People who live or work alone want a small companion on the desk that they can talk to without reaching for a phone. They need a cube-shaped talking desk robot: it wakes at a spoken word, answers over home Wi-Fi (2.4 GHz), and shows its mood as a face on a colour screen. Three keys on top start a talk and set the volume.

It must stand upright while it charges. Top and sides stay free of screws, sockets and joints. It should survive a fall from a desk (0.75 m), and a repair shop must be able to change the battery with hand tools.

The maker assembles small consumer electronics. No tool may have more than two side-moving cores, and nothing is soldered at the final assembly bench.

| Target | Limit |
|---|---|
| Volume | 50,000 a year |
| Size over everything | 52 mm in each direction |
| Mass | 65 g at most |
| Picture | at least 25 mm square |
| Conversation on one charge | 3 h, at a mean of 0.7 W |
| Supply | 5 V by USB-C; takes plug grips up to 12.35 x 6.5 mm |
| Force to click a key | 3 N at most |
| Hard press on a key | 30 N |
| Push of a stiff plug | 20 N |
| Palm on the face, briefly | 100 N |
| Hearing | wake word spoken at 2 m |
| Surroundings | dry room, 10 to 30 °C |
| Factory cost | about 15 US dollars |

---

**What the brief asks of a 52 mm cube**

Three hours at 0.7 W take 2.1 Wh. A 600 mAh cell at 3.7 V holds 2.2 Wh, and with its protection board it measures 32 x 25 x 8 mm. A 1.54 inch display gives a picture of about 27.7 mm in an outline of 31.5 x 33.7 x 2 mm. A boxed 1 W speaker takes 30 x 20 x 7 mm. These three, standing upright one behind the other, set the size.

The mechanical cases are 30 N down on a key, 20 N forward on the socket and 100 N backward on the face. Each needs a solid path that does not pass through glass, switches or solder alone.

**One cup, filled from the front**

Two half shells would put a joint across the top and sides. A cup open at the back, with the face moulded in, avoids that, but display, microphones and leads would have to be fitted blind at the bottom of a deep well. I choose a cup open at the front and closed by a bezel. The only joint runs round the face.

Bezel, carrier, main board and cradle are screwed into one chassis and wired in the open. The shell, 46 x 45 x 40 mm with 1.7 mm walls, slides over it last. Four screws from the back hold it. Snaps inside the shell would be undercuts, and its tool already spends both side cores on the key openings and the underside.

Measured from the shell's rim, the display ends at 3.0 mm and the main board at 11.5. The cell lies from 18.9 to 26.9, the speaker from 30.3 to 37.3, and the back wall's inner face is at 38.3.

**Where the boards go**

Keys on their own board under the top wall would add a board and a lead. The cost aim decides against that: the main board stands upright under the keys and carries side-actuated switches at its top edge.

Microphones on that board would hear through 12.5 mm of passage from the bezel's face. A strip of 0.8 mm FR4 right behind the display cuts this to 5.0 mm, the most I want, so the second board earns its place.

A USB socket on the main board's edge would open at a side or underneath. Both break the brief, so the socket gets a small board at the back.

**Keys that click before they stop**

Three loose keys would need guides and springs. One polycarbonate moulding carries all three, each on two arms 2 x 1 mm and 17 mm free. Their stiffness at the key is 3 x 2400 x 0.33 / 20³ = 0.30 N/mm, so at the click they add 0.1 N to the switch's 2.2 N.

A silicone pad of about 18 N/mm sits between key and plunger. The switch clicks after 0.3 mm of its own travel and 0.12 mm in the pad. At about 0.7 mm the key's flange lands on the main board's edge, so most of a harder press bypasses the switch.

The board then settles 0.15 mm onto two ribs in the shell. With an outer key pressed, one rib takes 30 x 27.2 / 35.6 = 23 N on 0.92 mm², or 25 MPa.

**A palm on the face**

Ten props on the carrier meet the bezel's skirt, and four posts carry the screws. The push goes on through board and cradle to four bosses on the back wall. The upper pair is nearer the centre and takes more, 100 x 16.3 / 27.6 / 2 = 30 N each; on the 2.5 mm² ring left at the chamfered tip that is 12 MPa. The display floats between a foam gasket and rails that touch only its frame.

**Hearing and speaking**

The speaker cannot face forward: only 5.5 mm is left on each side of the display. It faces back, away from the microphones, on a foam gasket squeezed 35 percent. Each microphone has a mesh, a film rim and a silicone seal squeezed by a fifth.

**Plug, radio and heat**

The socket board's shoulders bear on the cradle between the two lower case screws. 20 N on two flats of 2.4 x 1 mm is 4.2 MPa. A relief of 12.9 x 7 mm in the back wall lets the largest plug grip in.

An antenna on the processor module would lie close to the cell, so a flex antenna sits on a shelf under the top rear edge, about 7 mm from the cell and 20 mm from the main board.

Air enters through eight slots underneath and leaves through eight high in the back. The processor pauses charging during a conversation, which holds the heat to about 0.9 W.

**Materials and processes at 50,000 a year**

Shell, bezel, carrier and cradle are injection moulded in ABS and the key strip in polycarbonate, with 0.5 degrees of draft on the long walls. Moulded in white, or in dark grey for carrier and cradle, neither needs paint. For the ABS pieces PC-ABS would bear more, but the cost aim favours ABS as long as the load tests pass. Only the shell needs side cores. Ribs behind the visible face are 1 to 1.1 mm on a wall of 1.7 mm, against sink marks.

Key pads and seals are compression moulded in silicone. Gaskets, films, mesh and the cell's tape and cushion are cut on steel-rule dies. Display, speaker, cell, processor module, antenna, microphones, switches, connectors, screws and feet are bought.

**Leads and assembly**

Speaker, cell, socket board and microphone leads have 2, 3, 4 and 5 ways, so none fits another's socket. The display's flex folds under the carrier and main board, past a notch in each.

The bezel lies face down and takes rims, meshes, gasket, display, seals, microphone board, carrier and main board. The antenna's plug is pressed on before the cradle covers its jack. The cradle, loaded with cell, speaker and socket board, goes on top, and four 1.7 x 12 screws clamp the stack. The antenna is stuck on, then the leads are plugged, the cell last. The shell, with the keys already cemented in, follows with four 1.7 x 6 screws and the feet.

For a new cell, the rear screws come out and the chassis slides free. The leads are unplugged, the antenna peeled off and the cradle unscrewed. The cell's foam tape, insulating film and cushion are replaced with it.

**Check against the brief**

- Volume: met by the chosen processes; only one tool has side cores, and it has two.
- Size: met, 46 x 41 x 46.3 mm over bezel, keys and feet.
- Mass: met, 55 g by estimate.
- Picture: met, 27.7 mm.
- Three hours at 0.7 W: 2.22 / 0.7 = 3.2 h on paper. The margin is thin and an aged cell will miss it; to be tested. Must an aged cell still last three hours? That would take a thicker cell and a deeper shell, for which the 52 mm leave room; the model has neither.
- Supply: met, 5 V by USB-C.
- Largest plug grip: to be tested. It has 0.25 mm or more all round when centred, but the play of socket board and chassis in the shell can use that up. The relief must grow by that play before the shell's tool is cut; the model doesn't have this yet.
- Click force: met on the key's centre, 2.3 N. A press on its rear edge takes more and is to be tested.
- 30 N on a key: to be tested. On the key's rear end I estimate 48 MPa in the arms' fillets if they are ABS, about where it yields. This is the weakest spot, and the price of arms soft enough for a light click. The key strip is therefore polycarbonate, which yields at about 60 MPa; it is a tenth stiffer at most, so the peak may rise to 53 MPa. It costs a little more and is cemented in with a solvent-free polyurethane, as solvents craze it.
- 20 N on the plug: to be tested. The shoulders see only 4.2 MPa, but the soldered legs, the cradle's plate and the case screws' threads carry the push too.
- 100 N on the face: to be tested. I estimate a peak of 36 MPa, which ABS bears for a moment but not for good.
- Hearing at 2 m: to be tested.
- Wi-Fi: to be tested. The antenna has less free space than the 15 mm all round that I would like.
- Room temperature: to be tested. With 0.9 W in the case the cell may run 15 K above the room, so at 30 °C a charge at 290 mA would bring it to 45 °C, with no margin. I halve the current to 145 mA. The linear charger then gives off 1.3 V x 0.145 A = 0.19 W less, and the cell runs 15 x 0.71 / 0.9 = 12 K above the room, at 42 °C. The charger is set to stop at 43 °C on the cell's thermistor, so after a long talk in a warm room it waits for the cell to cool. A full charge takes about 5 h, and the charger's timer has still to be set to 8 h.
- Dry room: met; the seals stop sound and dust, not water.
- Fall from a desk: to be tested. A foam cushion keeps the cell on its pad.
- Upright charging, clean top and sides: met.
- Battery change: met, with new tape, film and cushion, and fresh adhesive for the antenna.
- No soldering at the bench: met; every lead is plugged.
- Cost: not costed; parts, mouldings and assembly must be priced against the 15 dollars before any tool is ordered. Unpainted ABS, one moulding for three keys, switches on the main board and a single tool with side cores serve it.

The robot may not go on sale until it has charged fully and safely in a room at 30 °C and its keys have borne 30 N. I also need your answer on the aged cell before the shell's tool is cut.

design.py (build123d, millimetres) builds the pieces and their assembly, and ends with product, the parts list, where each made piece names the folder of its shop programs. Its other words: bodies: what moves as one, the first standing still; joins: how the copies of a body hold; joints: a tree, each at 0 in the pose drawn; stops: copies that meet at the end of a range; followers: pushed along until they touch; cables: drawn only; order: each copy with the way it comes from, and how far; show: about six seconds of the product at work; limbs: a latch, tab or flap that bends as part of its piece; yearly: how many are made in a year; spec: the ratings, loads, sizes and flows of such a product. Part 1 of 2:

FILE: design.py
"""Cube AI voice companion: a talking desk robot with a screen for a face and three keys on top."""

import math

from build123d import *


# Upright pieces are drawn as seen from behind: u across, v up from the screen's centre, and depth from the shell's rim.
# Bezel, carrier, main board and cradle are screwed into one chassis, which is wired in the open; the shell slides over it last.
DRAFT = 0.5  # on the long walls along the pull
SLOPE = math.tan(math.radians(DRAFT))
WALL = 1.7
RIB, TALL_RIB = 1, 1.15  # the first, 60 percent of a wall, stands behind the faces that show
LEAD_IN, ROOT_R, EDGE_BREAK = 0.3, 0.5, 0.15
POCKET_PLAY = 0.15  # round the speaker and the keys
CLOSE_PLAY = 0.1  # round the display and in pilots
SEAT_PLAY = 0.2  # before a rib that only backs a part up
FIT = 0.05  # of bought parts in themselves and in their holes

# Shell
WIDTH, HEIGHT, DEPTH, CORNER_R = 46, 45, 40, 5
RIM_R, BACK_R = 0.5, 1.5
ROOM_W, ROOM_H, ROOM_R = WIDTH - 2 * WALL, HEIGHT - 2 * WALL, CORNER_R - WALL
BACK_WALL = DEPTH - WALL  # depth of its inner face
REST_W, REST_END = 1.4, 9.5  # two ribs under the main board take a hard press on a key
FOOT_D, FOOT_H, FOOT_SINK = 6, 1, 0.6
FOOT_U, FOOT_DEPTHS = 14.8, (4.8, 34.8)
SLOTS, SLOT_PITCH, SLOT_W = 8, 2.9, 1.3  # of the grille and the vents
GRILLE_H, BACK_VENT_V, BACK_VENT_H, FLOOR_VENT_DEPTH, FLOOR_VENT_L = 12, 13, 5, 17, 7
CENTRE_Z = HEIGHT / 2 + FOOT_H - FOOT_SINK

# Bezel
BEZEL_GAP, BEZEL_PROUD, BEZEL_T, BEZEL_EDGE_R = 0.15, 1, WALL, 0.5
BEZEL_W, BEZEL_H, BEZEL_R = ROOM_W - 2 * BEZEL_GAP, ROOM_H - 2 * BEZEL_GAP, ROOM_R - BEZEL_GAP
BEZEL_BACK = BEZEL_T - BEZEL_PROUD
WINDOW_W, WINDOW_H, WINDOW_R, WINDOW_BEVEL = 28.6, 28.4, 0.3, 0.4  # a third of a millimetre or more clear of the active area
INLET_W, INLET_H, INLET_R, INLET_U, INLET_V = 2, 1.5, 0.3, 16.5, 4
SKIRT_T, SKIRT_GAP = 1.1, 3.6  # it is open beside each post, so that no lump lies behind the face
POST_U, POST_V, POST_END = 17.8, 16, 6.5
POCKET_RIB_U, POCKET_RIB_V, POCKET_RIB_H = 8, -8, 1.7

# Thread-forming screws
SCREW_D, SCREW_HEAD_D, SCREW_HEAD_H = 1.7, 3.2, 1.4
BOARD_SCREW_L, CRADLE_SCREW_L = 12, 6
PILOT_D, CLEAR_D, BOARD_HOLE_D, BOSS_D = 1.35, 2, 1.9, 3.4
CASE_SCREWS = [(side * u, v) for u, v in ((13.3, -16.3), (16.5, 11.3)) for side in (-1, 1)]  # the lower pair flanks the USB socket
WELL_D, WELL_SINK, WELL_FLOOR, WELL_WALL, WELL_COLLAR = 3.6, 1.6, 1.3, 1, 1.6  # round their heads in the back wall
WELL_SEAT = DEPTH - WELL_SINK - WELL_FLOOR  # where the chassis stands on the shell

# Keys
KEY_W, KEY_L, KEY_R, KEY_EDGE_R, KEY_PROUD = 5.4, 4.8, 0.8, 0.3, 1
KEY_PITCH, KEY_DEPTH = 9.4, 12.3
KEY_WALL, KEY_ROOF, KEY_FLANGE, KEY_FLANGE_T = 0.9, 1.2, 0.6, 1
KEY_STROKE, KEY_LIFT = 0.3, 0.3  # the lift keeps tolerances from holding a switch down
KEY_FALL = KEY_DEPTH * SLOPE  # of the top wall, from the rim to the keys
KEY_V = ROOM_H / 2 - KEY_FALL - KEY_LIFT - KEY_FLANGE_T  # underside of the flange
KEY_H = KEY_FLANGE_T + KEY_LIFT + WALL + KEY_PROUD
KEY_US = (KEY_PITCH, 0, -KEY_PITCH)  # volume down, talk, volume up
ARM_W, ARM_PITCH, ARM_REACH = 2, 3.2, 20  # two spring arms a key, long enough to let it rock on its stop; the reach is from their root to the key's centre
BAR_L, BAR_NOTCH = 5, 2  # the bar that joins the arms
LAND_SINK, LAND_L = 0.1, 2.6  # the land that meets the main board is set back, so that the click comes before the stop

# Silicone pad in each key, 70 Shore A and about 18 N/mm: it gives 0.12 at the click, and 0.4 (7 N) when the flange lands on the board
PAD_W, PAD_L, PAD_TIGHT, PAD_SINK = KEY_W - 2 * KEY_WALL, KEY_L - 2 * KEY_WALL, 0.08, 0.3
NOSE_W, NOSE_L, NOSE_DROP = 2.8, 1.2, 0.2

# Side-actuated tactile switch, Panasonic EVQPUC
SWITCH_W, SWITCH_L, SWITCH_H = 4.7, 3.5, 1.65
PLUNGER_W, PLUNGER_T, PLUNGER_OUT, PLUNGER_COLLAR = 2.6, 1, 1, 0.4
SWITCH_PEG_D, SWITCH_PEG_PITCH = 0.65, 2.75
SWITCH_V = KEY_V - NOSE_DROP - PLUNGER_OUT - SWITCH_L / 2

# 1.54 inch display and its gasket
DISPLAY_W, DISPLAY_H, DISPLAY_T, DISPLAY_LEDGE = 31.5, 33.7, 2, 0.6
DISPLAY_V = (DISPLAY_W - DISPLAY_H) / 2  # the driver's ledge is below the active area
DISPLAY_GASKET_T, DISPLAY_SQUEEZE, DIE_R = 0.5, 0.4, 0.5
DISPLAY_GASKET_W, DISPLAY_GASKET_OPEN = DISPLAY_W + 2 * CLOSE_PLAY, 29.1  # set back from the window's edge
DISPLAY_FRONT = BEZEL_BACK + DISPLAY_GASKET_T * (1 - DISPLAY_SQUEEZE)
DISPLAY_BACK = DISPLAY_FRONT + DISPLAY_T
SKIRT_END = DISPLAY_BACK  # the carrier bears on both in one plane
FLEX_U, FLEX_WAYS, FLEX_PITCH, FLEX_T = 0.9, 12, 0.5, 0.3

# Microphones
MESH_U, MESH_W, MESH_T, MESH_RIM_T, SOUND_HOLE_D = 17.3, 4.6, 0.1, 0.1, 1.6
MESH_SINK = MESH_RIM_T + MESH_T
SEAL_W, SEAL_L, SEAL_H, SEAL_BAND = 4, 6.4, 3.1, 1  # free sizes: it is squeezed by a fifth
SEAL_LAND, SEAL_BORE = 3.7, 2.1
SEAL_U = DISPLAY_GASKET_W / 2 + CLOSE_PLAY + SEAL_W / 2
GUIDE_T, GUIDE_END = 1.1, 4.8  # two ribs guide each seal, and then the board's tongue
GUIDE_OFFSET = SEAL_L / 2 + CLOSE_PLAY + GUIDE_T / 2
MIC_BOARD_W, MIC_BOARD_H, MIC_BOARD_T, MIC_BOARD_FRONT = 39.8, 9.2, 0.8, DISPLAY_BACK + SEAT_PLAY
MIC_BOARD_BACK = MIC_BOARD_FRONT + MIC_BOARD_T
MIC_L, MIC_W, MIC_H, MIC_PORT_D, MIC_PORT_OFFSET = 3.5, 2.65, 0.98, 0.5, 0.77  # Knowles SPH0641LU4H-1, which hears through the board
MIC_U = SEAL_U - MIC_PORT_OFFSET

# Main board
BOARD_W, BOARD_H, BOARD_T, BOARD_R = 40.2, 37.4, 1, 1
BOARD_BACK = KEY_DEPTH - SWITCH_H / 2
BOARD_FRONT = BOARD_BACK - BOARD_T
NOTCH_U, NOTCH_W, NOTCH_H, ROUTER_R = -4, 19, 1.6, 0.6  # way for the flex and the microphone lead
PEG_D, PEG_L, CARRIER_PEG_V, CRADLE_PEG_V = 1.1, 0.9, -11.5, 13.5  # they locate the board on the carrier, and the cradle on the board
MODULE_W, MODULE_L, MODULE_BASE_T, MODULE_H = 18, 19.2, 0.8, 3.2  # ESP32-S3-WROOM-1U
CAN_W, CAN_L, CAN_NOTCH = 15.7, 17.5, 4.2
MODULE_AT, JACK_AT = (-7.6, 2), (6, 7.14)  # its antenna jack lies in a notch of the can
JACK_BASE_W, JACK_BASE_T, JACK_D, JACK_H = 2.6, 0.35, 2, 1.25  # U.FL
FLEX_SOCKET_W, FLEX_SOCKET_L, FLEX_SOCKET_H, FLEX_SLOT_H = 9.1, 5.6, 2, 0.8  # Hirose FH12
FLEX_SOCKET_AT = (FLEX_U, -13.5)
MIC_SOCKET_AT, POWER_SOCKET_AT = (-9.7, -13.3), (11, -13.3)
LANE_U = 17.6  # beside the cell, where a finger reaches the two plugs
SPEAKER_SOCKET_AT, CELL_SOCKET_AT = (LANE_U, 7), (LANE_U, -6)

# JST SH sockets and plugs, 1.0 pitch
SH_PITCH, SH_T, SH_L, SH_END = 1, 2.9, 4.25, 1
SH_NOSE_T, SH_NOSE_L, SH_GRIP_T, SH_GRIP_L, SH_KEY = 1.7, 3, 2.8, 2, 0.4
SH_MATED, SH_TIGHT = SH_L + SH_GRIP_L, 0.03
SPEAKER_WAYS, CELL_WAYS, POWER_WAYS, MIC_WAYS = 2, 3, 4, 5

# Carrier
PLATE_T = 1.4
CARRIER_R, CUP_D, CUP_BORE, CUP_H, SPACER_D = 2.9, 5.5, 3.7, 1.2, 4
RAIL_T, LEAD_GAP = 1.15, 6
RAIL_OFFSET = (DISPLAY_W + DISPLAY_GASKET_OPEN) / 4  # all four rails bear on the display's frame, straight behind the gasket
PROP_U, PROP_VS, PROP_LAP = 5, (-9, -3, 11), 0.65  # ten props under the bezel's skirt take a push on the face
PRESSER_OFFSET, PRESSER_L = 2.3, 4  # on the microphone board, either side of each microphone
CARRIER_WINDOW_W, CARRIER_WINDOW_H, CARRIER_WINDOW_V = 11, 18, 0.5

# Speaker, cell and cradle
SPEAKER_V, SPEAKER_W, SPEAKER_H, SPEAKER_T, SPEAKER_R = -2, 30, 20, 7, 1.5
OUTLET_W, OUTLET_H, OUTLET_SINK = 24, 14, 0.8
SPEAKER_GASKET_T, SPEAKER_SQUEEZE = 1.5, 0.35
SPEAKER_FACE = BACK_WALL - SPEAKER_GASKET_T * (1 - SPEAKER_SQUEEZE)
SEAT_DEPTH = SPEAKER_FACE - SPEAKER_T  # rear face of the cradle's plate
PLATE_FRONT = SEAT_DEPTH - PLATE_T
FENCE_W, FENCE_L, FENCE_H = 16, 8, 2.8  # ribs round the speaker
CELL_L, CELL_W, CELL_T, CELL_EDGE_R = 32, 25, 8, 1  # an 802530 pouch is 32 long with its protection board
CELL_HEAD_L, CELL_HEAD_T = 4, 6  # the taped board, on the pouch's sealed end
CELL_END_PLAY, CELL_SIDE_PLAY = 0.5, 0.3
CELL_PAD_W, CELL_PAD_T = 21, 2
INSULATOR_T = 0.15
CUSHION_U, CUSHION_W, CUSHION_H, CUSHION_T = -9, 8, 14, 6  # free sizes: it is squeezed by 30 percent
CRADLE_W, CRADLE_WALL, CRADLE_WALL_H = 40, 1.1, 7
POCKET_L, POCKET_W = CELL_L + 2 * CELL_END_PLAY, CELL_W + 2 * CELL_SIDE_PLAY
CRADLE_H = POCKET_W + 2 * CRADLE_WALL
CELL_U = CRADLE_WALL + POCKET_L / 2 - CRADLE_W / 2  # to one side, which leaves the lane for the leads
LEG_U, LEG_V, LEG_SOLE = 14.6, 18.4, 2.5  # inner and outer edge of the four angle legs, and the sole under each screw
LANE_V, LEAD_SLOT_W, LEAD_SLOT_L, CELL_NOTCH_W = 4, 1.2, 4.4, 5
APRON_V, GUSSET_U, GUSSET_TIP = -19.8, 7.5, 0.95  # the plate's lower part, which carries the socket board
CELL_BACK = PLATE_FRONT - CELL_PAD_T
CELL_FRONT = CELL_BACK - CELL_T
CUSHION_MIDDLE = (BOARD_BACK + MODULE_H + CELL_FRONT - INSULATOR_T) / 2

# Flex antenna on the cradle's shelf, under the top rear edge: 7 from the cell, 9 from speaker and screws, 20 from the main board
ANTENNA_L, ANTENNA_W, ANTENNA_T, ANTENNA_V = 18, 6, 0.2, 17.5
SHELF_W, SHELF_END = 20, BACK_WALL - 0.4
ANTENNA_DEPTH = SHELF_END - SEAT_PLAY - ANTENNA_W / 2
COAX_D, COAX_V, COAX_PLUG_D, COAX_PLUG_H, COAX_PLUG_L = 1.13, 16, 2.8, 2.5, 3  # MHF I plug, as mated

# USB Type-C receptacle and its board
USB_W, USB_H, USB_L, USB_OVERHANG = 8.94, 3.26, 7.3, 1.25
USB_MOUTH_W, USB_MOUTH_H, USB_MOUTH_L = 8.34, 2.56, 6.2  # USB Type-C
USB_TONGUE_W, USB_TONGUE_T, USB_TONGUE_L = 6.69, 0.7, 4.45  # USB Type-C
USB_LEG_U, USB_LEGS, USB_LEG_SLOT = 4.32, ((1.05, 1.2), (-3.13, 1.7)), 0.6  # each leg's place and its slot's length
USB_OPENING_W, USB_OPENING_H = 9.5, 3.9
USB_RELIEF_W, USB_RELIEF_H, USB_RELIEF_R, USB_RELIEF_SINK = 12.9, 7, 0.8, 0.7  # takes Type-C's largest overmould, 12.35 x 6.5
USB_BOARD_W, USB_BOARD_L, USB_BOARD_T, USB_BOARD_V = 18, 18.5, 1, -18.5
USB_NECK_W, NECK_GAP, SLOT_PLAY, END_PLAY, SLOT_LIP, SLOT_L = 10.4, 12, 0.1, 0.15, 1.2, 6.5
USB_BOARD_EDGE = BACK_WALL - END_PLAY
USB_SHOULDER = USB_BOARD_EDGE - SEAT_DEPTH
USB_V = USB_BOARD_V + USB_BOARD_T + USB_H / 2
USB_AT = (0, USB_OVERHANG - USB_L / 2)
USB_LEAD_AT = (0, -15.6)

# Leads
THIN_WIRE, THICK_WIRE = 0.6, 0.8
SPEAKER_EXIT, CELL_EXIT = (-9, 34), (3, 22)  # v, depth
MIC_SWERVE, FLEX_DROP = (-2, -10), 1.2
POWER_LOOP_DEPTH, POWER_LOOP_V, UNDER_BOARD_V = 16.6, -10.8, -19.7
COAX_RISE = (20, 26)  # depths between which the coaxial lead climbs to the shelf

ON_BASE, ON_FLOOR = (Align.CENTER, Align.CENTER, Align.MIN), (Align.CENTER, Align.MIN)


def both(u, v):
    return [(-u, v), (u, v)]


def boss(height):
    """A drafted screw boss with a lead-in at its tip."""
    tip = BOSS_D / 2 - height * SLOPE
    with BuildPart() as post:
        with BuildSketch(Plane.XZ):
            Polygon((0, 0), (BOSS_D / 2, 0), (tip, height - LEAD_IN), (tip - LEAD_IN, height), (0, height), align=None)
        revolve(axis=Axis.Z)
    return post.part


def pilot(depth):
    """The cored hole for a thread-forming screw, from its countersunk mouth down."""
    with BuildPart() as hole:
        with BuildSketch(Plane.XZ):
            Polygon((0, 0), (0, -depth), (PILOT_D / 2 - depth * SLOPE / 2, -depth), (PILOT_D / 2 + depth * SLOPE / 2, -LEAD_IN), (CLEAR_D / 2, 0), align=None)
        revolve(axis=Axis.Z)
    return hole.part


def shell_room():
    """The drafted room inside the shell."""
    with BuildPart() as room:
        with BuildSketch():
            RectangleRounded(ROOM_W, ROOM_H, ROOM_R)
        extrude(amount=BACK_WALL, taper=DRAFT)
        fillet(room.edges().group_by(Axis.Z)[-1], ROOT_R)
    return room.part


def key_openings():
    """The three openings in the top wall, with their broken edges."""
    size = (KEY_W + 2 * POCKET_PLAY, KEY_L + 2 * POCKET_PLAY, KEY_R + POCKET_PLAY)
    top = HEIGHT / 2 - KEY_FALL
    with BuildPart() as openings:
        with BuildSketch(Plane.XZ.offset(-KEY_V)):
            with Locations(*[(u, KEY_DEPTH) for u in KEY_US]):
                RectangleRounded(*size)
        extrude(amount=-KEY_H)
        for u in KEY_US:
            for v, flare in ((top - EDGE_BREAK, 0), (top + EDGE_BREAK, 2 * EDGE_BREAK)):
                with BuildSketch(Plane.XZ.offset(-v)):
                    with Locations((u, KEY_DEPTH)):
                        RectangleRounded(size[0] + 2 * flare, size[1] + 2 * flare, size[2] + flare)
            loft()
    return openings.part


def underside_cuts():
    """Vent slots under the main board's parts, and the feet's recesses."""
    below = Plane.XZ.offset(HEIGHT / 2 + FOOT_H)
    with BuildPart() as cuts:
        with BuildSketch(below):
            with Locations((0, FLOOR_VENT_DEPTH)), GridLocations(SLOT_PITCH, 0, SLOTS, 1):
                SlotOverall(FLOOR_VENT_L, SLOT_W, rotation=90)
        extrude(amount=-(FOOT_H + WALL + LEAD_IN))
        with BuildSketch(below):
            with Locations(*[at for depth in FOOT_DEPTHS for at in both(FOOT_U, depth)]):
                Circle(FOOT_D / 2 + POCKET_PLAY)
        extrude(amount=-(FOOT_H + FOOT_SINK))
    return cuts.part


def screw_well():
    """Its counterbore and hole, and the collar's bore, which leads a boss of the cradle onto its seat."""
    bore, mouth = BOSS_D / 2 + CLOSE_PLAY, WELL_SEAT - WELL_COLLAR
    with BuildPart() as well:
        with BuildSketch(Plane.XZ):
            Polygon((0, mouth), (bore + LEAD_IN, mouth), (bore, mouth + LEAD_IN), (bore, WELL_SEAT), (CLEAR_D / 2, WELL_SEAT), (CLEAR_D / 2, DEPTH - WELL_SINK),
                    (WELL_D / 2, DEPTH - WELL_SINK), (WELL_D / 2, DEPTH), (0, DEPTH), align=None)
        revolve(axis=Axis.Z)
    return well.part


def make_shell():
    inner_back = Plane.XY.offset(BACK_WALL)
    floor_v = -ROOM_H / 2 - LEAD_IN
    with BuildPart() as shell:
        with BuildSketch():
            RectangleRounded(WIDTH, HEIGHT, CORNER_R)
        extrude(amount=DEPTH, taper=DRAFT)
        fillet(shell.edges().group_by(Axis.Z)[-1], BACK_R)
        fillet(shell.edges().group_by(Axis.Z)[0], RIM_R)
        add(shell_room(), mode=Mode.SUBTRACT)
        fillet(shell.faces().sort_by(Axis.Z)[0].inner_wires()[0].edges(), EDGE_BREAK)

        # Two short ribs under the top wall locate the key strip
        with BuildSketch(inner_back):
            with Locations(*both(KEY_PITCH / 2, KEY_V)):
                Rectangle(RIB, ROOM_H / 2 - KEY_V, align=ON_FLOOR)
        extrude(amount=KEY_DEPTH + ARM_REACH + BAR_L - BAR_NOTCH + FIT - BACK_WALL, taper=DRAFT)

        # Rests for the main board's lower corners, each with a lead-in
        rest_top = -BOARD_H / 2 - BEZEL_GAP + (BACK_WALL - BOARD_BACK) * SLOPE
        with BuildSketch(inner_back):
            with Locations(*both(POST_U, floor_v)):
                Rectangle(REST_W, rest_top - floor_v, align=ON_FLOOR)
        extrude(amount=REST_END - BACK_WALL, taper=DRAFT)
        chamfer(shell.edges().filter_by(Axis.X).filter_by_position(Axis.Z, REST_END - 0.01, REST_END + 0.01).group_by(Axis.Y)[-1], 2 * LEAD_IN)

        # Wells for the four screws that draw the chassis onto the back wall
        with BuildSketch(inner_back):
            with Locations(*CASE_SCREWS):
                Circle(WELL_D / 2 + WELL_WALL)
        extrude(amount=WELL_SEAT - WELL_COLLAR - BACK_WALL, taper=DRAFT)
        with Locations(*CASE_SCREWS):
            add(screw_well(), mode=Mode.SUBTRACT)

        # Speaker grille, upper vents and USB opening in the back
        with BuildSketch(inner_back):
            for v, height in ((SPEAKER_V, GRILLE_H), (BACK_VENT_V, BACK_VENT_H)):
                with Locations((0, v)), GridLocations(SLOT_PITCH, 0, SLOTS, 1):
                    SlotOverall(height, SLOT_W, rotation=90)
            with Locations((0, USB_V)):
                SlotOverall(USB_OPENING_W, USB_OPENING_H)
        extrude(amount=WALL, mode=Mode.SUBTRACT)
        with BuildSketch(Plane.XY.offset(DEPTH)):
            with Locations((0, USB_V)):
                RectangleRounded(USB_RELIEF_W, USB_RELIEF_H, USB_RELIEF_R)
        extrude(amount=-USB_RELIEF_SINK, mode=Mode.SUBTRACT)

        add(key_openings(), mode=Mode.SUBTRACT)
        add(underside_cuts(), mode=Mode.SUBTRACT)
    return shell.part


def make_bezel():
    face, back = Plane.XY.offset(-BEZEL_PROUD), Plane.XY.offset(BEZEL_BACK)
    pocket_w, pocket_h = DISPLAY_W + 2 * CLOSE_PLAY, DISPLAY_H + 2 * CLOSE_PLAY
    inside_w, inside_h, rib_end = BEZEL_W - 2 * SKIRT_T, BEZEL_H - 2 * SKIRT_T, BEZEL_BACK + POCKET_RIB_H
    with BuildPart() as bezel:
        with BuildSketch() as outline:
            RectangleRounded(BEZEL_W, BEZEL_H, BEZEL_R)
        extrude(amount=SKIRT_END, taper=DRAFT)
        extrude(outline.sketch, amount=-BEZEL_PROUD, taper=2 * DRAFT)
        fillet(bezel.edges().group_by(Axis.Z)[0], BEZEL_EDGE_R)
        chamfer(bezel.edges().group_by(Axis.Z)[-1], LEAD_IN)

        # Skirt, which stiffens the frame and centres it in the shell
        with BuildSketch(back):
            RectangleRounded(inside_w, inside_h, BEZEL_R - SKIRT_T)
            with GridLocations(0, 2 * POST_V, 1, 2):
                Rectangle(WIDTH, SKIRT_GAP)
        extrude(amount=SKIRT_END, mode=Mode.SUBTRACT)

        # Ribs that locate the display and tie the posts to the skirt
        with BuildSketch(back):
            with Locations(*both(POCKET_RIB_U, 0)):
                Rectangle(RIB, inside_h)
            with Locations((0, POCKET_RIB_V)):
                Rectangle(inside_w, RIB)
            with Locations((0, DISPLAY_V)):
                Rectangle(pocket_w, pocket_h, mode=Mode.SUBTRACT)
            with GridLocations(2 * POST_U, POST_V + inside_h / 2, 2, 2):
                Rectangle(RIB, inside_h / 2 - POST_V)
        extrude(amount=POCKET_RIB_H)
        for depth, flare in ((rib_end - 2 * LEAD_IN, 0), (rib_end, LEAD_IN)):
            with BuildSketch(Plane.XY.offset(depth)):
                with Locations((0, DISPLAY_V)):
                    Rectangle(pocket_w + 2 * flare, pocket_h + 2 * flare)
        loft(mode=Mode.SUBTRACT)

        # Guides for the seals and the microphone board; their ends, rounded to clear its inside corners, locate its shoulders and the display
        guide_l = inside_w / 2 + LEAD_IN - pocket_w / 2
        with BuildSketch(back) as guides:
            with Locations((0, INLET_V)), GridLocations(pocket_w + guide_l, 2 * GUIDE_OFFSET, 2, 2):
                Rectangle(guide_l, GUIDE_T)
            fillet(guides.vertices().filter_by(lambda p: abs(p.X) < SEAL_U and abs(p.Y - INLET_V) < GUIDE_OFFSET), ROOT_R)
        extrude(amount=GUIDE_END - BEZEL_BACK, taper=DRAFT)
        chamfer(bezel.edges().group_by(Axis.Z)[-1], LEAD_IN)

        # Screw posts
        with Locations(back), GridLocations(2 * POST_U, 2 * POST_V, 2, 2):
            add(boss(POST_END - BEZEL_BACK))
        with Locations((0, 0, POST_END)), GridLocations(2 * POST_U, 2 * POST_V, 2, 2):
            add(pilot(POST_END - BEZEL_BACK + LEAD_IN), mode=Mode.SUBTRACT)

        # Bevelled window and the two microphone inlets
        with BuildSketch(face):
            RectangleRounded(WINDOW_W, WINDOW_H, WINDOW_R)
        extrude(amount=BEZEL_T, mode=Mode.SUBTRACT)
        chamfer(bezel.faces().sort_by(Axis.Z)[0].inner_wires()[0].edges(), WINDOW_BEVEL)
        with BuildSketch(face):
            with Locations(*both(INLET_U, INLET_V)):
                RectangleRounded(INLET_W, INLET_H, INLET_R)
        extrude(amount=BEZEL_T, mode=Mode.SUBTRACT)

        # Recesses for the meshes
        with BuildSketch(back):
            with Locations(*both(MESH_U, INLET_V)):
                Rectangle(MESH_W + 2 * POCKET_PLAY, MESH_W + 2 * POCKET_PLAY)
        extrude(amount=-MESH_SINK, mode=Mode.SUBTRACT)
    return bezel.part


def key_top():
    with BuildPart() as key:
        for height in (0, KEY_H):
            with BuildSketch(Plane.XY.offset(height)):
                RectangleRounded(KEY_W - 2 * height * SLOPE, KEY_L - 2 * height * SLOPE, KEY_R - height * SLOPE)
        loft(ruled=True)
        fillet(key.edges().group_by(Axis.Z)[-1], KEY_EDGE_R)
    return key.part


def make_key_strip():
    keys = [(u, 0) for u in KEY_US]
    bar_top = lambda y: KEY_FLANGE_T + KEY_LIFT - y * SLOPE  # it follows the top wall's draft
    bar_end = ARM_REACH + BAR_L
    with BuildPart() as strip:
        with Locations(*keys):
            add(key_top())

        # The bar that is cemented under the top wall, notched for the shell's ribs
        with BuildSketch(Plane.YZ):
            Polygon((ARM_REACH, 0), (bar_end, 0), (bar_end, bar_top(bar_end)), (ARM_REACH, bar_top(ARM_REACH)), align=None)
        extrude(amount=KEY_PITCH + KEY_W / 2 + KEY_FLANGE, both=True)
        with BuildSketch():
            with Locations(*both(KEY_PITCH / 2, bar_end)):
                Rectangle(RIB + POCKET_PLAY, 2 * BAR_NOTCH)
        extrude(amount=KEY_H, mode=Mode.SUBTRACT)

        # Flanges, which stop on the main board's edge, and the arms that carry them
        with BuildSketch() as web:
            with Locations(*keys):
                RectangleRounded(KEY_W + 2 * KEY_FLANGE, KEY_L + 2 * KEY_FLANGE, KEY_R)
                with GridLocations(ARM_PITCH, 0, 2, 1):
                    Rectangle(ARM_W, ARM_REACH, align=ON_FLOOR)
            with Locations((0, ARM_REACH)):
                Rectangle(2 * KEY_PITCH + KEY_W + 2 * KEY_FLANGE, BAR_L - BAR_NOTCH, align=ON_FLOOR)
            fillet(web.vertices().filter_by_position(Axis.Y, ARM_REACH - 0.01, ARM_REACH + 0.01).filter_by(lambda p: abs(p.X) < KEY_PITCH + KEY_W / 2), ROOT_R)
            fillet(web.vertices().filter_by_position(Axis.Y, KEY_L / 2, KEY_L), ROOT_R)
        extrude(amount=KEY_FLANGE_T)

        # A ramp under the flanges' front edges, for the plungers as the chassis slides in, the lands behind it, and pockets for the pads
        with BuildSketch(Plane.YZ):
            with Locations((-KEY_L / 2 - KEY_FLANGE, 0)):
                Polygon((0, 0), (LAND_L, 0), (LAND_L, LAND_SINK), (KEY_FLANGE, LAND_SINK), (0, KEY_FLANGE_T / 2), align=None)
        extrude(amount=WIDTH / 2, both=True, mode=Mode.SUBTRACT)
        with BuildSketch():
            with Locations(*keys):
                RectangleRounded(PAD_W, PAD_L, ROOT_R)
        extrude(amount=KEY_H - KEY_ROOF, mode=Mode.SUBTRACT)
    return strip.part


def make_key_pad():
    # Pushed into its key. The plunger slides in under the ramp of its nose
    with BuildPart() as pad:
        with BuildSketch(Plane.XY.offset(PAD_SINK)):
            RectangleRounded(PAD_W + PAD_TIGHT, PAD_L + PAD_TIGHT, ROOT_R)
        extrude(amount=KEY_H - KEY_ROOF - PAD_SINK)
        chamfer(pad.edges().group_by(Axis.Z)[-1], LEAD_IN)
        with BuildSketch(Plane.XY.offset(PAD_SINK)):
            RectangleRounded(PAD_W - 2 * CLOSE_PLAY, PAD_L - 2 * LEAD_IN, ROOT_R)
        with BuildSketch(Plane.XY.offset(-NOSE_DROP)):
            RectangleRounded(NOSE_W, NOSE_L, LEAD_IN)
        loft()
    return pad.part


def peg(length):
    """A locating peg with a lead-in."""
    with BuildPart() as pin:
        Cylinder(PEG_D / 2, length, align=ON_BASE)
        chamfer(pin.edges().group_by(Axis.Z)[-1], EDGE_BREAK)
    return pin.part


def make_carrier():
    # Holds the display and the microphone board against the bezel and carries the main board
    plate_w, plate_h = 2 * (POST_U + CARRIER_R), 2 * (POST_V + CARRIER_R)
    height, rear = BOARD_FRONT - POST_END, Plane.XY.offset(PLATE_T)
    prop_u, prop_v = BEZEL_W / 2 - SKIRT_T + PROP_LAP, BEZEL_H / 2 - SKIRT_T + PROP_LAP
    with BuildPart() as carrier:
        # Plate, with the roots of the props
        with BuildSketch(mode=Mode.PRIVATE) as props:
            with GridLocations(2 * PROP_U, RAIL_OFFSET + prop_v, 2, 2):
                Rectangle(TALL_RIB, prop_v - RAIL_OFFSET)
            with Locations(*[at for v in PROP_VS for at in both((RAIL_OFFSET + prop_u) / 2, v)]):
                Rectangle(prop_u - RAIL_OFFSET, TALL_RIB)
        with BuildSketch():
            RectangleRounded(plate_w, plate_h, CARRIER_R)
            with Locations((NOTCH_U, -plate_h / 2)):
                RectangleRounded(NOTCH_W, 2 * NOTCH_H, ROUTER_R, mode=Mode.SUBTRACT)
            with Locations((0, CARRIER_WINDOW_V)):
                RectangleRounded(CARRIER_WINDOW_W, CARRIER_WINDOW_H, RIB, mode=Mode.SUBTRACT)
            add(props.sketch)
        extrude(amount=PLATE_T)

        # Rails on the display's frame, open for the microphone board and its lead, and props under the bezel's skirt
        with BuildSketch():
            Rectangle(2 * RAIL_OFFSET + RAIL_T, 2 * RAIL_OFFSET + RAIL_T)
            Rectangle(2 * RAIL_OFFSET - RAIL_T, 2 * RAIL_OFFSET - RAIL_T, mode=Mode.SUBTRACT)
            with Locations((0, INLET_V)):
                Rectangle(plate_w, MIC_BOARD_H + 2 * ROOT_R, mode=Mode.SUBTRACT)
            with Locations((MIC_SOCKET_AT[0], -RAIL_OFFSET)):
                Rectangle(LEAD_GAP, 2 * RIB, mode=Mode.SUBTRACT)
            add(props.sketch)
        extrude(amount=DISPLAY_BACK - POST_END, taper=DRAFT)

        # Pressers for the microphone board
        with BuildSketch():
            with Locations((0, INLET_V)), GridLocations(2 * SEAL_U, 2 * PRESSER_OFFSET, 2, 2):
                Rectangle(PRESSER_L, TALL_RIB)
        extrude(amount=MIC_BOARD_BACK - POST_END, taper=DRAFT)

        # Cups over the bezel's posts, and spacers under the board
        with BuildSketch():
            with GridLocations(2 * POST_U, 2 * POST_V, 2, 2):
                Circle(CUP_D / 2)
                Circle(CUP_BORE / 2, mode=Mode.SUBTRACT)
        extrude(amount=-CUP_H)
        with BuildSketch(rear):
            with GridLocations(2 * POST_U, 2 * POST_V, 2, 2):
                Circle(SPACER_D / 2)
        extrude(amount=height - PLATE_T, taper=DRAFT)
        fillet(carrier.edges().filter_by(GeomType.CIRCLE).filter_by(lambda e: abs(e.radius - SPACER_D / 2) < 0.01), ROOT_R)

        # Ribs from spacer to spacer, against the push of the seals and the props, and the board's two pegs
        with BuildSketch(rear):
            Rectangle(2 * POST_U + RAIL_T, 2 * POST_V + RAIL_T)
            Rectangle(2 * POST_U - RAIL_T, 2 * POST_V - RAIL_T, mode=Mode.SUBTRACT)
        extrude(amount=height - PLATE_T - SEAT_PLAY)
        with Locations(*[(u, v, height - SEAT_PLAY) for u, v in both(POST_U, CARRIER_PEG_V)]):
            add(peg(SEAT_PLAY + PEG_L))
        with GridLocations(2 * POST_U, 2 * POST_V, 2, 2):
            Cone(CLEAR_D / 2, CLEAR_D / 2 + height * SLOPE, height, align=ON_BASE, mode=Mode.SUBTRACT)
    return carrier.part


def cradle_corners():
    """The four drafted blocks from which the cradle's legs are cored."""
    with BuildPart() as corners:
        with BuildSketch(Plane.XY.offset(PLATE_FRONT)):
            with GridLocations(LEG_U + CRADLE_W / 2, POCKET_W / 2 + LEG_V, 2, 2):
                Rectangle(CRADLE_W / 2 - LEG_U, LEG_V - POCKET_W / 2)
        extrude(amount=BOARD_BACK - PLATE_FRONT, taper=DRAFT)
    return corners.part


def make_cradle():
    # Stands on the main board and carries cell, speaker, antenna and socket board; the shell is screwed to its bosses
    front, rear = Plane.XY.offset(PLATE_FRONT), Plane.XY.offset(SEAT_DEPTH)
    web_u, lane_edge = LEG_U + CRADLE_WALL, SPEAKER_W / 2 + POCKET_PLAY + TALL_RIB + SEAT_PLAY
    slot_w, slot_v = USB_BOARD_W + 2 * SLOT_PLAY, USB_BOARD_V + USB_BOARD_T / 2
    with BuildPart() as cradle:
        # Angle legs, open to the rear for the driver
        add(cradle_corners())
        with BuildSketch(front):
            with GridLocations(2 * web_u + CORNER_R, CRADLE_H + CORNER_R, 2, 2):
                RectangleRounded(CORNER_R, CORNER_R, ROOT_R)
        extrude(amount=BOARD_BACK + LEG_SOLE - PLATE_FRONT, taper=DRAFT, mode=Mode.SUBTRACT)
        with Locations((0, 0, BOARD_BACK)), GridLocations(2 * POST_U, 2 * POST_V, 2, 2):
            Cylinder(CLEAR_D / 2, LEG_SOLE, align=ON_BASE, mode=Mode.SUBTRACT)
        with Locations(*[Location((u, v, BOARD_BACK), (180, 0, 0)) for u, v in both(POST_U, CRADLE_PEG_V)]):
            add(peg(PEG_L))

        # Plate, with the lane for the plugs, a slot that holds the speaker's lead and a gap for the socket board's neck
        with BuildSketch(front):
            Rectangle(2 * web_u, 2 * LEG_V)
            Rectangle(CRADLE_W, CRADLE_H)
            Rectangle(2 * web_u, -APRON_V, align=(Align.CENTER, Align.MAX))
            with Locations((0, CRADLE_H / 2)):
                Rectangle(2 * LEG_U, LEG_V, align=ON_FLOOR, mode=Mode.SUBTRACT)
            Rectangle(SHELF_W, ANTENNA_V, align=ON_FLOOR)
            with Locations((lane_edge, LANE_V)):
                Rectangle(CORNER_R, LANE_V + POCKET_W / 2, align=(Align.MIN, Align.MAX), mode=Mode.SUBTRACT)
            with Locations((LANE_U, LANE_V)):
                SlotOverall(2 * LEAD_SLOT_L, LEAD_SLOT_W, rotation=90, mode=Mode.SUBTRACT)
            with Locations((0, -CRADLE_H / 2)):
                Rectangle(NECK_GAP, LEG_V, align=(Align.CENTER, Align.MAX), mode=Mode.SUBTRACT)
        extrude(amount=PLATE_T)

        # Walls round the cell, notched for its lead
        with BuildSketch(front):
            with Locations((CELL_U, 0)):
                Rectangle(POCKET_L + 2 * CRADLE_WALL, CRADLE_H)
                Rectangle(POCKET_L, POCKET_W, mode=Mode.SUBTRACT)
            with Locations((CELL_U + POCKET_L / 2, CELL_EXIT[0])):
                Rectangle(CELL_NOTCH_W, CELL_NOTCH_W, mode=Mode.SUBTRACT)
        extrude(amount=-CRADLE_WALL_H, taper=DRAFT)

        # Gussets behind the socket board's shoulders
        for u, _ in both(GUSSET_U, 0):
            for height, reach, thickness in ((0, APRON_V + ROOT_R, CRADLE_WALL), (CRADLE_WALL_H - RIB, -CRADLE_H / 2 - LEAD_IN, GUSSET_TIP)):
                with BuildSketch(front.offset(-height)):
                    with Locations((u, reach)):
                        Rectangle(thickness, CRADLE_WALL / 2 - CRADLE_H / 2 - reach, align=ON_FLOOR)
            loft()

        # Fence round the speaker
        with BuildSketch(rear):
            with Locations((0, SPEAKER_V)):
                with GridLocations(0, SPEAKER_H + 2 * POCKET_PLAY + TALL_RIB, 1, 2):
                    Rectangle(FENCE_W, TALL_RIB)
                with GridLocations(SPEAKER_W + 2 * POCKET_PLAY + TALL_RIB, 0, 2, 1):
                    Rectangle(TALL_RIB, FENCE_L)
        extrude(amount=FENCE_H, taper=DRAFT)
        chamfer(cradle.edges().group_by(Axis.Z)[-1], LEAD_IN)

        # Slots for the socket board, each tied to the boss beside it
        with BuildSketch(rear):
            with Locations((0, slot_v)):
                Rectangle(slot_w + 2 * TALL_RIB, 2 * (slot_v - APRON_V))
                Rectangle(slot_w, USB_BOARD_T + 2 * SLOT_PLAY, mode=Mode.SUBTRACT)
                Rectangle(slot_w - 2 * SLOT_LIP, LEG_V, mode=Mode.SUBTRACT)
        extrude(amount=SLOT_L, taper=DRAFT)
        with BuildSketch(rear):
            with Locations(*[((u + math.copysign(slot_w / 2, u)) / 2, v - ROOT_R) for u, v in CASE_SCREWS[:2]]):
                Rectangle(CASE_SCREWS[1][0] - slot_w / 2 - RIB, RIB)
        extrude(amount=FENCE_H)

        # Antenna shelf, and the bosses
        with BuildSketch(rear):
            with Locations((0, ANTENNA_V)):
                Rectangle(SHELF_W, PLATE_T, align=(Align.CENTER, Align.MAX))
        extrude(amount=SHELF_END - SEAT_DEPTH, taper=DRAFT)
        with Locations(rear), Locations(*CASE_SCREWS):
            add(boss(WELL_SEAT - SEAT_DEPTH))
        with Locations((0, 0, WELL_SEAT)), Locations(*CASE_SCREWS):
            add(pilot(WELL_SEAT - SEAT_DEPTH), mode=Mode.SUBTRACT)
    return cradle.part


def make_microphone_seal():
    # A block between the mesh and the flat board, alike from both ends. Its ends taper, which leads it in and leaves it room to bulge
    ramp = (SEAL_H - SEAL_BAND) / 2
    with BuildPart() as seal:
        for height, size in ((0, (SEAL_LAND, SEAL_LAND)), (ramp, (SEAL_W, SEAL_L)), (SEAL_H - ramp, (SEAL_W, SEAL_L)), (SEAL_H, (SEAL_LAND, SEAL_LAND))):
            with BuildSketch(Plane.XY.offset(height)):
                RectangleRounded(*size, DIE_R)
        loft(ruled=True)
        Hole(SEAL_BORE / 2)
    return seal.part


def die_cut(thickness, outline, window=None):
    with BuildPart() as piece:
        with BuildSketch():
            RectangleRounded(*outline, DIE_R)
            if window:
                RectangleRounded(*window, DIE_R, mode=Mode.SUBTRACT)
        extrude(amount=thickness)
    return piece.part


def make_display_gasket():
    return die_cut(DISPLAY_GASKET_T, (DISPLAY_GASKET_W, DISPLAY_GASKET_W), (DISPLAY_GASKET_OPEN, DISPLAY_GASKET_OPEN))


def make_speaker_gasket():
    return die_cut(SPEAKER_GASKET_T, (SPEAKER_W, SPEAKER_H), (OUTLET_W, OUTLET_H))


def make_microphone_mesh():
    return die_cut(MESH_T, (MESH_W, MESH_W))


def make_mesh_rim():
    # Black adhesive film, open only over the seal's bore: it closes the joint between seal and gasket
    with BuildPart() as rim:
        add(die_cut(MESH_RIM_T, (MESH_W, MESH_W)))
        Hole(SOUND_HOLE_D / 2)
    return rim.part


def make_cell_cushion():
    # Keeps the cell on its pad in a fall
    return die_cut(CUSHION_T, (CUSHION_W, CUSHION_H))


def make_cell_pad():
    return die_cut(CELL_PAD_T, (CELL_PAD_W, CELL_PAD_W))


def make_cell_insulator():
    return die_cut(INSULATOR_T, (CELL_L - 2 * CELL_EDGE_R, CELL_W - 2 * CELL_EDGE_R))


def make_main_board():
    # The processor's board, upright under the keys
    with BuildPart() as board:
        with BuildSketch():
            RectangleRounded(BOARD_W, BOARD_H, BOARD_R)
            with Locations((NOTCH_U, -BOARD_H / 2)):
                RectangleRounded(NOTCH_W, 2 * NOTCH_H, ROUTER_R, mode=Mode.SUBTRACT)
        extrude(amount=BOARD_T)
        with GridLocations(2 * POST_U, 2 * POST_V, 2, 2):
            Hole(BOARD_HOLE_D / 2)
        with Locations((0, SWITCH_V)), GridLocations(KEY_PITCH, SWITCH_PEG_PITCH, len(KEY_US), 2):
            Hole(SWITCH_PEG_D / 2 + FIT)
        with Locations(*both(POST_U, CARRIER_PEG_V), *both(POST_U, CRADLE_PEG_V)):
            Hole(PEG_D / 2 + FIT)
    return board.part


def make_microphone_board():
    # A strip behind the display. Its tongues lie between the bezel's guides, with a sound hole over each seal
    with BuildPart() as board:
        with BuildSketch() as outline:
            Rectangle(DISPLAY_W, MIC_BOARD_H)
            Rectangle(MIC_BOARD_W, SEAL_L)
            fillet(outline.vertices(), ROOT_R)
        extrude(amount=MIC_BOARD_T)
        with Locations(*both(SEAL_U, 0)):
            Hole(MIC_PORT_D / 2)
    return board.part


def make_socket_board():
    # Its shoulders bear on the cradle's plate
    with BuildPart() as board:
        with BuildSketch() as outline:
            Rectangle(USB_BOARD_W, USB_SHOULDER, align=(Align.CENTER, Align.MAX))
            Rectangle(USB_NECK_W, USB_BOARD_L, align=(Align.CENTER, Align.MAX))
            fillet(outline.vertices(), ROUTER_R)
            for y, length in USB_LEGS:
                with Locations(*both(USB_LEG_U, USB_AT[1] + y)):
                    SlotOverall(length, USB_LEG_SLOT, rotation=90, mode=Mode.SUBTRACT)
        extrude(amount=USB_BOARD_T)
    return board.part


# Bought units
def make_display():
    with BuildPart() as display:
        with Locations((0, DISPLAY_V)):
            Box(DISPLAY_W, DISPLAY_H, DISPLAY_T, align=ON_BASE)
        with Locations((0, -DISPLAY_W / 2)):
            Box(DISPLAY_W, DISPLAY_H - DISPLAY_W, DISPLAY_LEDGE, align=(Align.CENTER, Align.MAX, Align.MIN), mode=Mode.SUBTRACT)
    return display.part


def make_speaker():
    with BuildPart() as speaker:
        with BuildSketch():
            RectangleRounded(SPEAKER_W, SPEAKER_H, SPEAKER_R)
        extrude(amount=SPEAKER_T)
        with BuildSketch(Plane.XY.offset(SPEAKER_T)):
            SlotOverall(OUTLET_W, OUTLET_H)
        extrude(amount=-OUTLET_SINK, mode=Mode.SUBTRACT)
        with BuildSketch(Plane.XY.offset(SPEAKER_T - OUTLET_SINK)):
            SlotOverall(OUTLET_W - 4 * RIB, OUTLET_H - 4 * RIB)
        extrude(amount=OUTLET_SINK / 2)
        chamfer(speaker.faces().sort_by(Axis.Z)[-1].outer_wire().edges(), LEAD_IN)
    return speaker.part


def make_cell():
    with BuildPart() as cell:
        with Locations((-CELL_HEAD_L / 2, 0)):
            Box(CELL_L - CELL_HEAD_L, CELL_W, CELL_T, align=ON_BASE)
        fillet(cell.edges().filter_by(Axis.X), CELL_EDGE_R)
        with BuildSketch(Plane.YZ.offset(CELL_L / 2)):
            RectangleRounded(CELL_W, CELL_HEAD_T, CELL_EDGE_R, align=ON_FLOOR)
        extrude(amount=-CELL_HEAD_L)
    return cell.part


def make_processor_module():
    with BuildPart() as module:
        Box(MODULE_W, MODULE_L, MODULE_BASE_T, align=ON_BASE)
        with BuildSketch():
            Rectangle(CAN_W, CAN_L)
            with Locations(JACK_AT):
                Rectangle(CAN_NOTCH, CAN_NOTCH, mode=Mode.SUBTRACT)
        extrude(amount=MODULE_H)
        with Locations((*JACK_AT, MODULE_BASE_T)):
            Box(JACK_BASE_W, JACK_BASE_W, JACK_BASE_T, align=ON_BASE)
            Cylinder(JACK_D / 2, JACK_H, align=ON_BASE)
    return module.part


def make_antenna():
    with BuildPart() as antenna:
        with BuildSketch():
            RectangleRounded(ANTENNA_L, ANTENNA_W, DIE_R)
        extrude(amount=ANTENNA_T)
    return antenna.part


def make_antenna_plug():
    """Drawn on the module's laminate, about its jack."""
    with BuildPart() as plug:
        with BuildSketch(Plane.XY.offset(JACK_BASE_T)):
            Circle(COAX_PLUG_D / 2)
        extrude(amount=COAX_PLUG_H - JACK_BASE_T)
        with Locations((0, 0, COAX_PLUG_H)):
            Box(JACK_D, COAX_PLUG_L, COAX_PLUG_H - JACK_H, align=(Align.CENTER, Align.MIN, Align.MAX))
        Cylinder((JACK_D - SH_TIGHT) / 2, JACK_H, align=ON_BASE, mode=Mode.SUBTRACT)
    return plug.part


def make_microphone():
    with BuildPart() as microphone:
        Box(MIC_L, MIC_W, MIC_H, align=ON_BASE)
        with Locations((MIC_PORT_OFFSET, 0)):
            Cylinder(MIC_PORT_D / 2, MIC_H / 2, align=ON_BASE, mode=Mode.SUBTRACT)
    return microphone.part


def make_switch():
    mouth = SWITCH_L / 2
    with BuildPart() as switch:
        Box(SWITCH_W, SWITCH_L, SWITCH_H, align=ON_BASE)
        with Locations((0, mouth, SWITCH_H / 2)):
            Box(PLUNGER_W + FIT, 2 * PLUNGER_COLLAR, PLUNGER_T + FIT, mode=Mode.SUBTRACT)
        with Locations((0, mouth - PLUNGER_COLLAR, SWITCH_H / 2)):
            Box(PLUNGER_W + 2 * PLUNGER_COLLAR + FIT, PLUNGER_COLLAR + KEY_STROKE, PLUNGER_T + FIT,
                align=(Align.CENTER, Align.MAX, Align.CENTER), mode=Mode.SUBTRACT)
        with BuildSketch():
            with GridLocations(0, SWITCH_PEG_PITCH, 1, 2):
                Circle(SWITCH_PEG_D / 2)
        extrude(amount=-BOARD_T / 2)
    return switch.part


def make_switch_plunger():
    with BuildPart() as plunger:
        with BuildSketch(Plane.XY.offset((SWITCH_H - PLUNGER_T) / 2)):
            with Locations((0, SWITCH_L / 2 - PLUNGER_COLLAR)):
                Rectangle(PLUNGER_W, PLUNGER_COLLAR + PLUNGER_OUT, align=ON_FLOOR)
                Rectangle(PLUNGER_W + 2 * PLUNGER_COLLAR, PLUNGER_COLLAR, align=(Align.CENTER, Align.MAX))
        extrude(amount=PLUNGER_T)
    return plunger.part


def make_flex_socket():
    with BuildPart() as socket:
        Box(FLEX_SOCKET_W, FLEX_SOCKET_L, FLEX_SOCKET_H, align=ON_BASE)
        with Locations((0, -FLEX_SOCKET_L / 2, FLEX_SLOT_H)):
            Box((FLEX_WAYS + 1) * FLEX_PITCH, FLEX_SOCKET_L, FLEX_T + POCKET_PLAY, mode=Mode.SUBTRACT)
        chamfer(socket.edges().group_by(Axis.Z)[-1].sort_by(Axis.Y)[0], LEAD_IN)
    return socket.part


def make_usb_receptacle():
    mouth = Plane.XZ.offset(-USB_L / 2)
    with BuildPart() as receptacle:
        with BuildSketch(mouth):
            with Locations((0, USB_H / 2)):
                RectangleRounded(USB_W, USB_H, USB_MOUTH_H / 2 + LEAD_IN)
        extrude(amount=USB_L)
        with BuildSketch(mouth):
            with Locations((0, USB_H / 2)):
                SlotOverall(USB_MOUTH_W, USB_MOUTH_H)
        extrude(amount=USB_MOUTH_L, mode=Mode.SUBTRACT)
        with Locations((0, USB_L / 2 - USB_MOUTH_L, USB_H / 2)):
            Box(USB_TONGUE_W, USB_TONGUE_L, USB_TONGUE_T, align=(Align.CENTER, Align.MIN, Align.CENTER))
        for y, length in USB_LEGS:
            with BuildSketch(Plane.XY.offset(USB_H / 2)):
                with Locations(*both(USB_LEG_U, y)):
                    Rectangle(USB_LEG_SLOT / 2 - FIT, length - USB_LEG_SLOT / 2)
            extrude(amount=-USB_H / 2 - USB_BOARD_T)
    return receptacle.part


def sh_nose(ways, tight=0):
    """Section of a JST SH plug's nose, with its key."""
    with BuildSketch() as nose:
        Rectangle((ways + 1) * SH_PITCH + tight, SH_NOSE_T + tight)
        with Locations((0, SH_NOSE_T / 2)):
            Rectangle(SH_PITCH, SH_KEY)
    return nose.sketch


def sh_socket(ways):
    """Its origin is its centre, and the plug enters from +z."""
    with BuildPart() as socket:
        Box(ways * SH_PITCH + 2 * SH_END, SH_T, SH_L)
        with BuildSketch(Plane.XY.offset(SH_L / 2)):
            add(sh_nose(ways))
        extrude(amount=-SH_NOSE_L, mode=Mode.SUBTRACT)
    return socket.part

def sh_plug(ways):
    """Drawn about its socket's centre."""
    mouth = Plane.XY.offset(SH_L / 2)
    with BuildPart() as plug:
        with BuildSketch(mouth):
            add(sh_nose(ways, SH_TIGHT))
        extrude(amount=-SH_NOSE_L)
        chamfer(plug.edges().group_by(Axis.Z)[0].filter_by(Axis.Y).filter_by(lambda e: e.length > SH_KEY), LEAD_IN)
        with BuildSketch(mouth):
            RectangleRounded((ways + 1) * SH_PITCH + SH_TIGHT, SH_GRIP_T, LEAD_IN)
        extrude(amount=SH_GRIP_L)
    return plug.part


def make_speaker_socket():
    return sh_socket(SPEAKER_WAYS)


def make_cell_socket():
    return sh_socket(CELL_WAYS)


def make_power_socket():
    return sh_socket(POWER_WAYS)


def make_microphone_socket():
    return sh_socket(MIC_WAYS)


def make_speaker_plug():
    return sh_plug(SPEAKER_WAYS)


def make_cell_plug():
    return sh_plug(CELL_WAYS)


def make_power_plug():
    return sh_plug(POWER_WAYS)


def make_microphone_plug():
    return sh_plug(MIC_WAYS)


def tapping_screw(length):
    point = 0.8 * SCREW_D
    with BuildPart() as screw:
        with BuildSketch(Plane.XZ):
            Polygon((0, -length), (0.1 * SCREW_D, -length), (SCREW_D / 2, point - length), (SCREW_D / 2, 0), (SCREW_HEAD_D / 2, 0),
                    (SCREW_HEAD_D / 2, SCREW_HEAD_H), (0, SCREW_HEAD_H), align=None)
        revolve(axis=Axis.Z)
        fillet(screw.edges().group_by(Axis.Z)[-1].filter_by(GeomType.CIRCLE), SCREW_HEAD_H / 2)
        with BuildSketch(Plane.XY.offset(SCREW_HEAD_H)):
            Rectangle(SCREW_D, SCREW_D / 4)
            Rectangle(SCREW_D / 4, SCREW_D)
        extrude(amount=-SCREW_HEAD_H / 2, mode=Mode.SUBTRACT)
    return screw.part


def make_board_screw():
    return tapping_screw(BOARD_SCREW_L)


def make_cradle_screw():
    return tapping_screw(CRADLE_SCREW_L)


def make_foot():
    with BuildPart() as foot:
        Cone(FOOT_D / 2 - FOOT_H / 2, FOOT_D / 2, FOOT_H, align=(Align.CENTER, Align.CENTER, Align.MAX))
    return foot.part


UPRIGHT = Location(Plane(origin=(0, 0, CENTRE_Z), x_dir=(-1, 0, 0), z_dir=(0, 1, 0)))


def at(u, v, depth, turn=(0, 0, 0)):
    """The place of an upright piece."""
    return UPRIGHT * Location((u, v, depth), turn)


def spot(u, v, depth):
    return Vector(-u, depth, CENTRE_Z + v)


def lead(corners, across, pitch, d, finishes):
    """Wires side by side, the innermost bent to three diameters' radius; across is the way their row lies at the start."""
    points, across = [spot(*c) for c in corners], Vector(across)
    ways = [(b - a).normalized() for a, b in zip(points, points[1:])]
    stations = [(points[0], ways[0], across)]
    for corner, before, after in zip(points[1:], ways, ways[1:]):
        angle, normal = before.get_angle(after), before.cross(after).normalized()
        radius = 3 * d + pitch * (len(finishes) - 1) / 2 * across.cross(normal).length
        start = corner - before * radius * math.tan(math.radians(angle / 2))
        centre, axis = start + normal.cross(before) * radius, Axis((0, 0, 0), normal)
        for turn in (0, angle / 2, angle):
            stations.append((centre + (start - centre).rotate(axis, turn), before.rotate(axis, turn), across.rotate(axis, turn)))
        across = across.rotate(axis, angle)
    stations.append((points[-1], ways[-1], across))
    stations = [s for s, after in zip(stations, stations[1:]) if (after[0] - s[0]).length > d] + stations[-1:]
    rounded = lambda vector: [round(x, 3) for x in vector]
    return [{"d": d, "finish": f"{finish} plastic",
             "through": [["frame", rounded(p + side * pitch * (k - (len(finishes) - 1) / 2)), rounded(way)] for p, way, side in stations]}
            for k, finish in enumerate(finishes)]


if __name__ == "__main__":
    lying, standing = (90, 0, 0), (0, 0, 90)  # side-entry and top-entry sockets
    usb_board_place = Location(spot(0, USB_BOARD_V, USB_BOARD_EDGE))
    mic_lead_places = [at(0, INLET_V, MIC_BOARD_BACK + SH_T / 2, lying), at(*MIC_SOCKET_AT, BOARD_BACK + SH_T / 2, lying)]
    power_lead_places = [usb_board_place * Location((*USB_LEAD_AT, USB_BOARD_T + SH_T / 2), lying), at(*POWER_SOCKET_AT, BOARD_BACK + SH_T / 2, lying)]
    speaker_lead_place = at(*SPEAKER_SOCKET_AT, BOARD_BACK + SH_L / 2, standing)
    cell_lead_place = at(*CELL_SOCKET_AT, BOARD_BACK + SH_L / 2, standing)
    sides = ((1, (0, 0, 0)), (-1, (0, 0, 180)))
    key_pad, switch, plunger, foot = make_key_pad(), make_switch(), make_switch_plunger(), make_foot()
    rim, mesh, seal, microphone = make_mesh_rim(), make_microphone_mesh(), make_microphone_seal(), make_microphone()
    mic_socket, mic_plug, power_socket, power_plug = make_microphone_socket(), make_microphone_plug(), make_power_socket(), make_power_plug()
    board_screw, cradle_screw = make_board_screw(), make_cradle_screw()

    # Gaskets, seals and the cushion have their free sizes, and so reach into what squeezes them
    assembly = Compound(children=[
        at(0, 0, 0) * make_shell(),  # Shell-1
        at(0, 0, 0) * make_bezel(),  # Bezel-1
        Location(spot(0, KEY_V, KEY_DEPTH)) * make_key_strip(),  # Key strip-1
        *[Location(spot(u, KEY_V, KEY_DEPTH)) * key_pad for u in KEY_US],  # Key pad
        *[at(s * MESH_U, INLET_V, BEZEL_BACK - MESH_SINK) * rim for s, _ in sides],  # Mesh rim
        *[at(s * MESH_U, INLET_V, BEZEL_BACK - MESH_T) * mesh for s, _ in sides],  # Microphone mesh
        at(0, 0, BEZEL_BACK) * make_display_gasket(),  # Display gasket-1
        at(0, 0, DISPLAY_FRONT) * make_display(),  # Display-1
        *[at(s * SEAL_U, INLET_V, BEZEL_BACK) * seal for s, _ in sides],  # Microphone seal
        at(0, INLET_V, MIC_BOARD_FRONT) * make_microphone_board(),  # Microphone board-1
        *[at(s * MIC_U, INLET_V, MIC_BOARD_BACK, turn) * microphone for s, turn in sides],  # Microphone
        at(0, 0, POST_END) * make_carrier(),  # Carrier-1
        at(0, 0, BOARD_FRONT) * make_main_board(),  # Main board-1
        at(*MODULE_AT, BOARD_BACK) * make_processor_module(),  # Processor module-1
        *[at(u, SWITCH_V, BOARD_BACK) * switch for u in KEY_US],  # Switch
        *[at(u, SWITCH_V, BOARD_BACK) * plunger for u in KEY_US],  # Switch plunger
        at(*FLEX_SOCKET_AT, BOARD_BACK) * make_flex_socket(),  # Flex socket-1
        *[place * mic_socket for place in mic_lead_places],  # Microphone socket
        *[place * mic_plug for place in mic_lead_places],  # Microphone plug
        *[place * power_socket for place in power_lead_places],  # Power socket
        *[place * power_plug for place in power_lead_places],  # Power plug
        speaker_lead_place * make_speaker_socket(),  # Speaker socket-1
        speaker_lead_place * make_speaker_plug(),  # Speaker plug-1
        cell_lead_place * make_cell_socket(),  # Cell socket-1
        cell_lead_place * make_cell_plug(),  # Cell plug-1
        *[at(u, v, BOARD_BACK + LEG_SOLE) * board_screw for side in (-POST_V, POST_V) for u, v in both(POST_U, side)],  # Board screw
        usb_board_place * make_socket_board(),  # Socket board-1
        usb_board_place * Location((*USB_AT, USB_BOARD_T)) * make_usb_receptacle(),  # USB receptacle-1
        at(0, SPEAKER_V, BACK_WALL - SPEAKER_GASKET_T) * make_speaker_gasket(),  # Speaker gasket-1
        at(0, SPEAKER_V, SEAT_DEPTH) * make_speaker(),  # Speaker-1
        at(0, 0, 0) * make_cradle(),  # Cradle-1
        *[at(u, v, DEPTH - WELL_SINK) * cradle_screw for u, v in CASE_SCREWS],  # Cradle screw
        at(CELL_U - CELL_HEAD_L / 2, 0, CELL_BACK) * make_cell_pad(),  # Cell pad-1
        at(CELL_U, 0, CELL_FRONT) * make_cell(),  # Cell-1
        at(CELL_U, 0, CELL_FRONT - INSULATOR_T) * make_cell_insulator(),  # Cell insulator-1
        at(CUSHION_U, MODULE_AT[1], CUSHION_MIDDLE - CUSHION_T / 2) * make_cell_cushion(),  # Cell cushion-1
        Location(spot(0, ANTENNA_V - (ANTENNA_DEPTH - SEAT_DEPTH) * SLOPE, ANTENNA_DEPTH), (-DRAFT, 0, 0)) * make_antenna(),  # Antenna-1
        at(*MODULE_AT, BOARD_BACK) * Location((*JACK_AT, MODULE_BASE_T)) * make_antenna_plug(),  # Antenna plug-1
        *[Location((x, y, FOOT_H)) * foot for depth in FOOT_DEPTHS for x, y in both(FOOT_U, depth)],  # Foot
    ])


def copies(name, count):
    return [f"{name}-{k + 1}" for k in range(count)]


WHITE = "#f5f1ef plastic"
KEYS = ("volume down", "talk", "volume up")
FRONT, BEHIND, ABOVE, BELOW = [0, -1, 0], [0, 1, 0], [0, 0, 1], [0, 0, -1]
SWITCH = "side-actuated tactile switch EVQPUC, 2.2 N, 0.3 mm, 12 V 50 mA, with its return dome"
SIDE_WIRE = BOARD_BACK + SH_T / 2  # depth of the wires at a side-entry plug
MIC_WIRE = MIC_BOARD_BACK + SH_T / 2
PLUG_END = SH_L / 2 + SH_GRIP_L  # from a socket's centre
USB_WIRE_V = USB_BOARD_V + USB_BOARD_T + SH_T / 2
FLEX_V = DISPLAY_V - DISPLAY_H / 2
FLEX_RUN_V = FLEX_V - FLEX_DROP
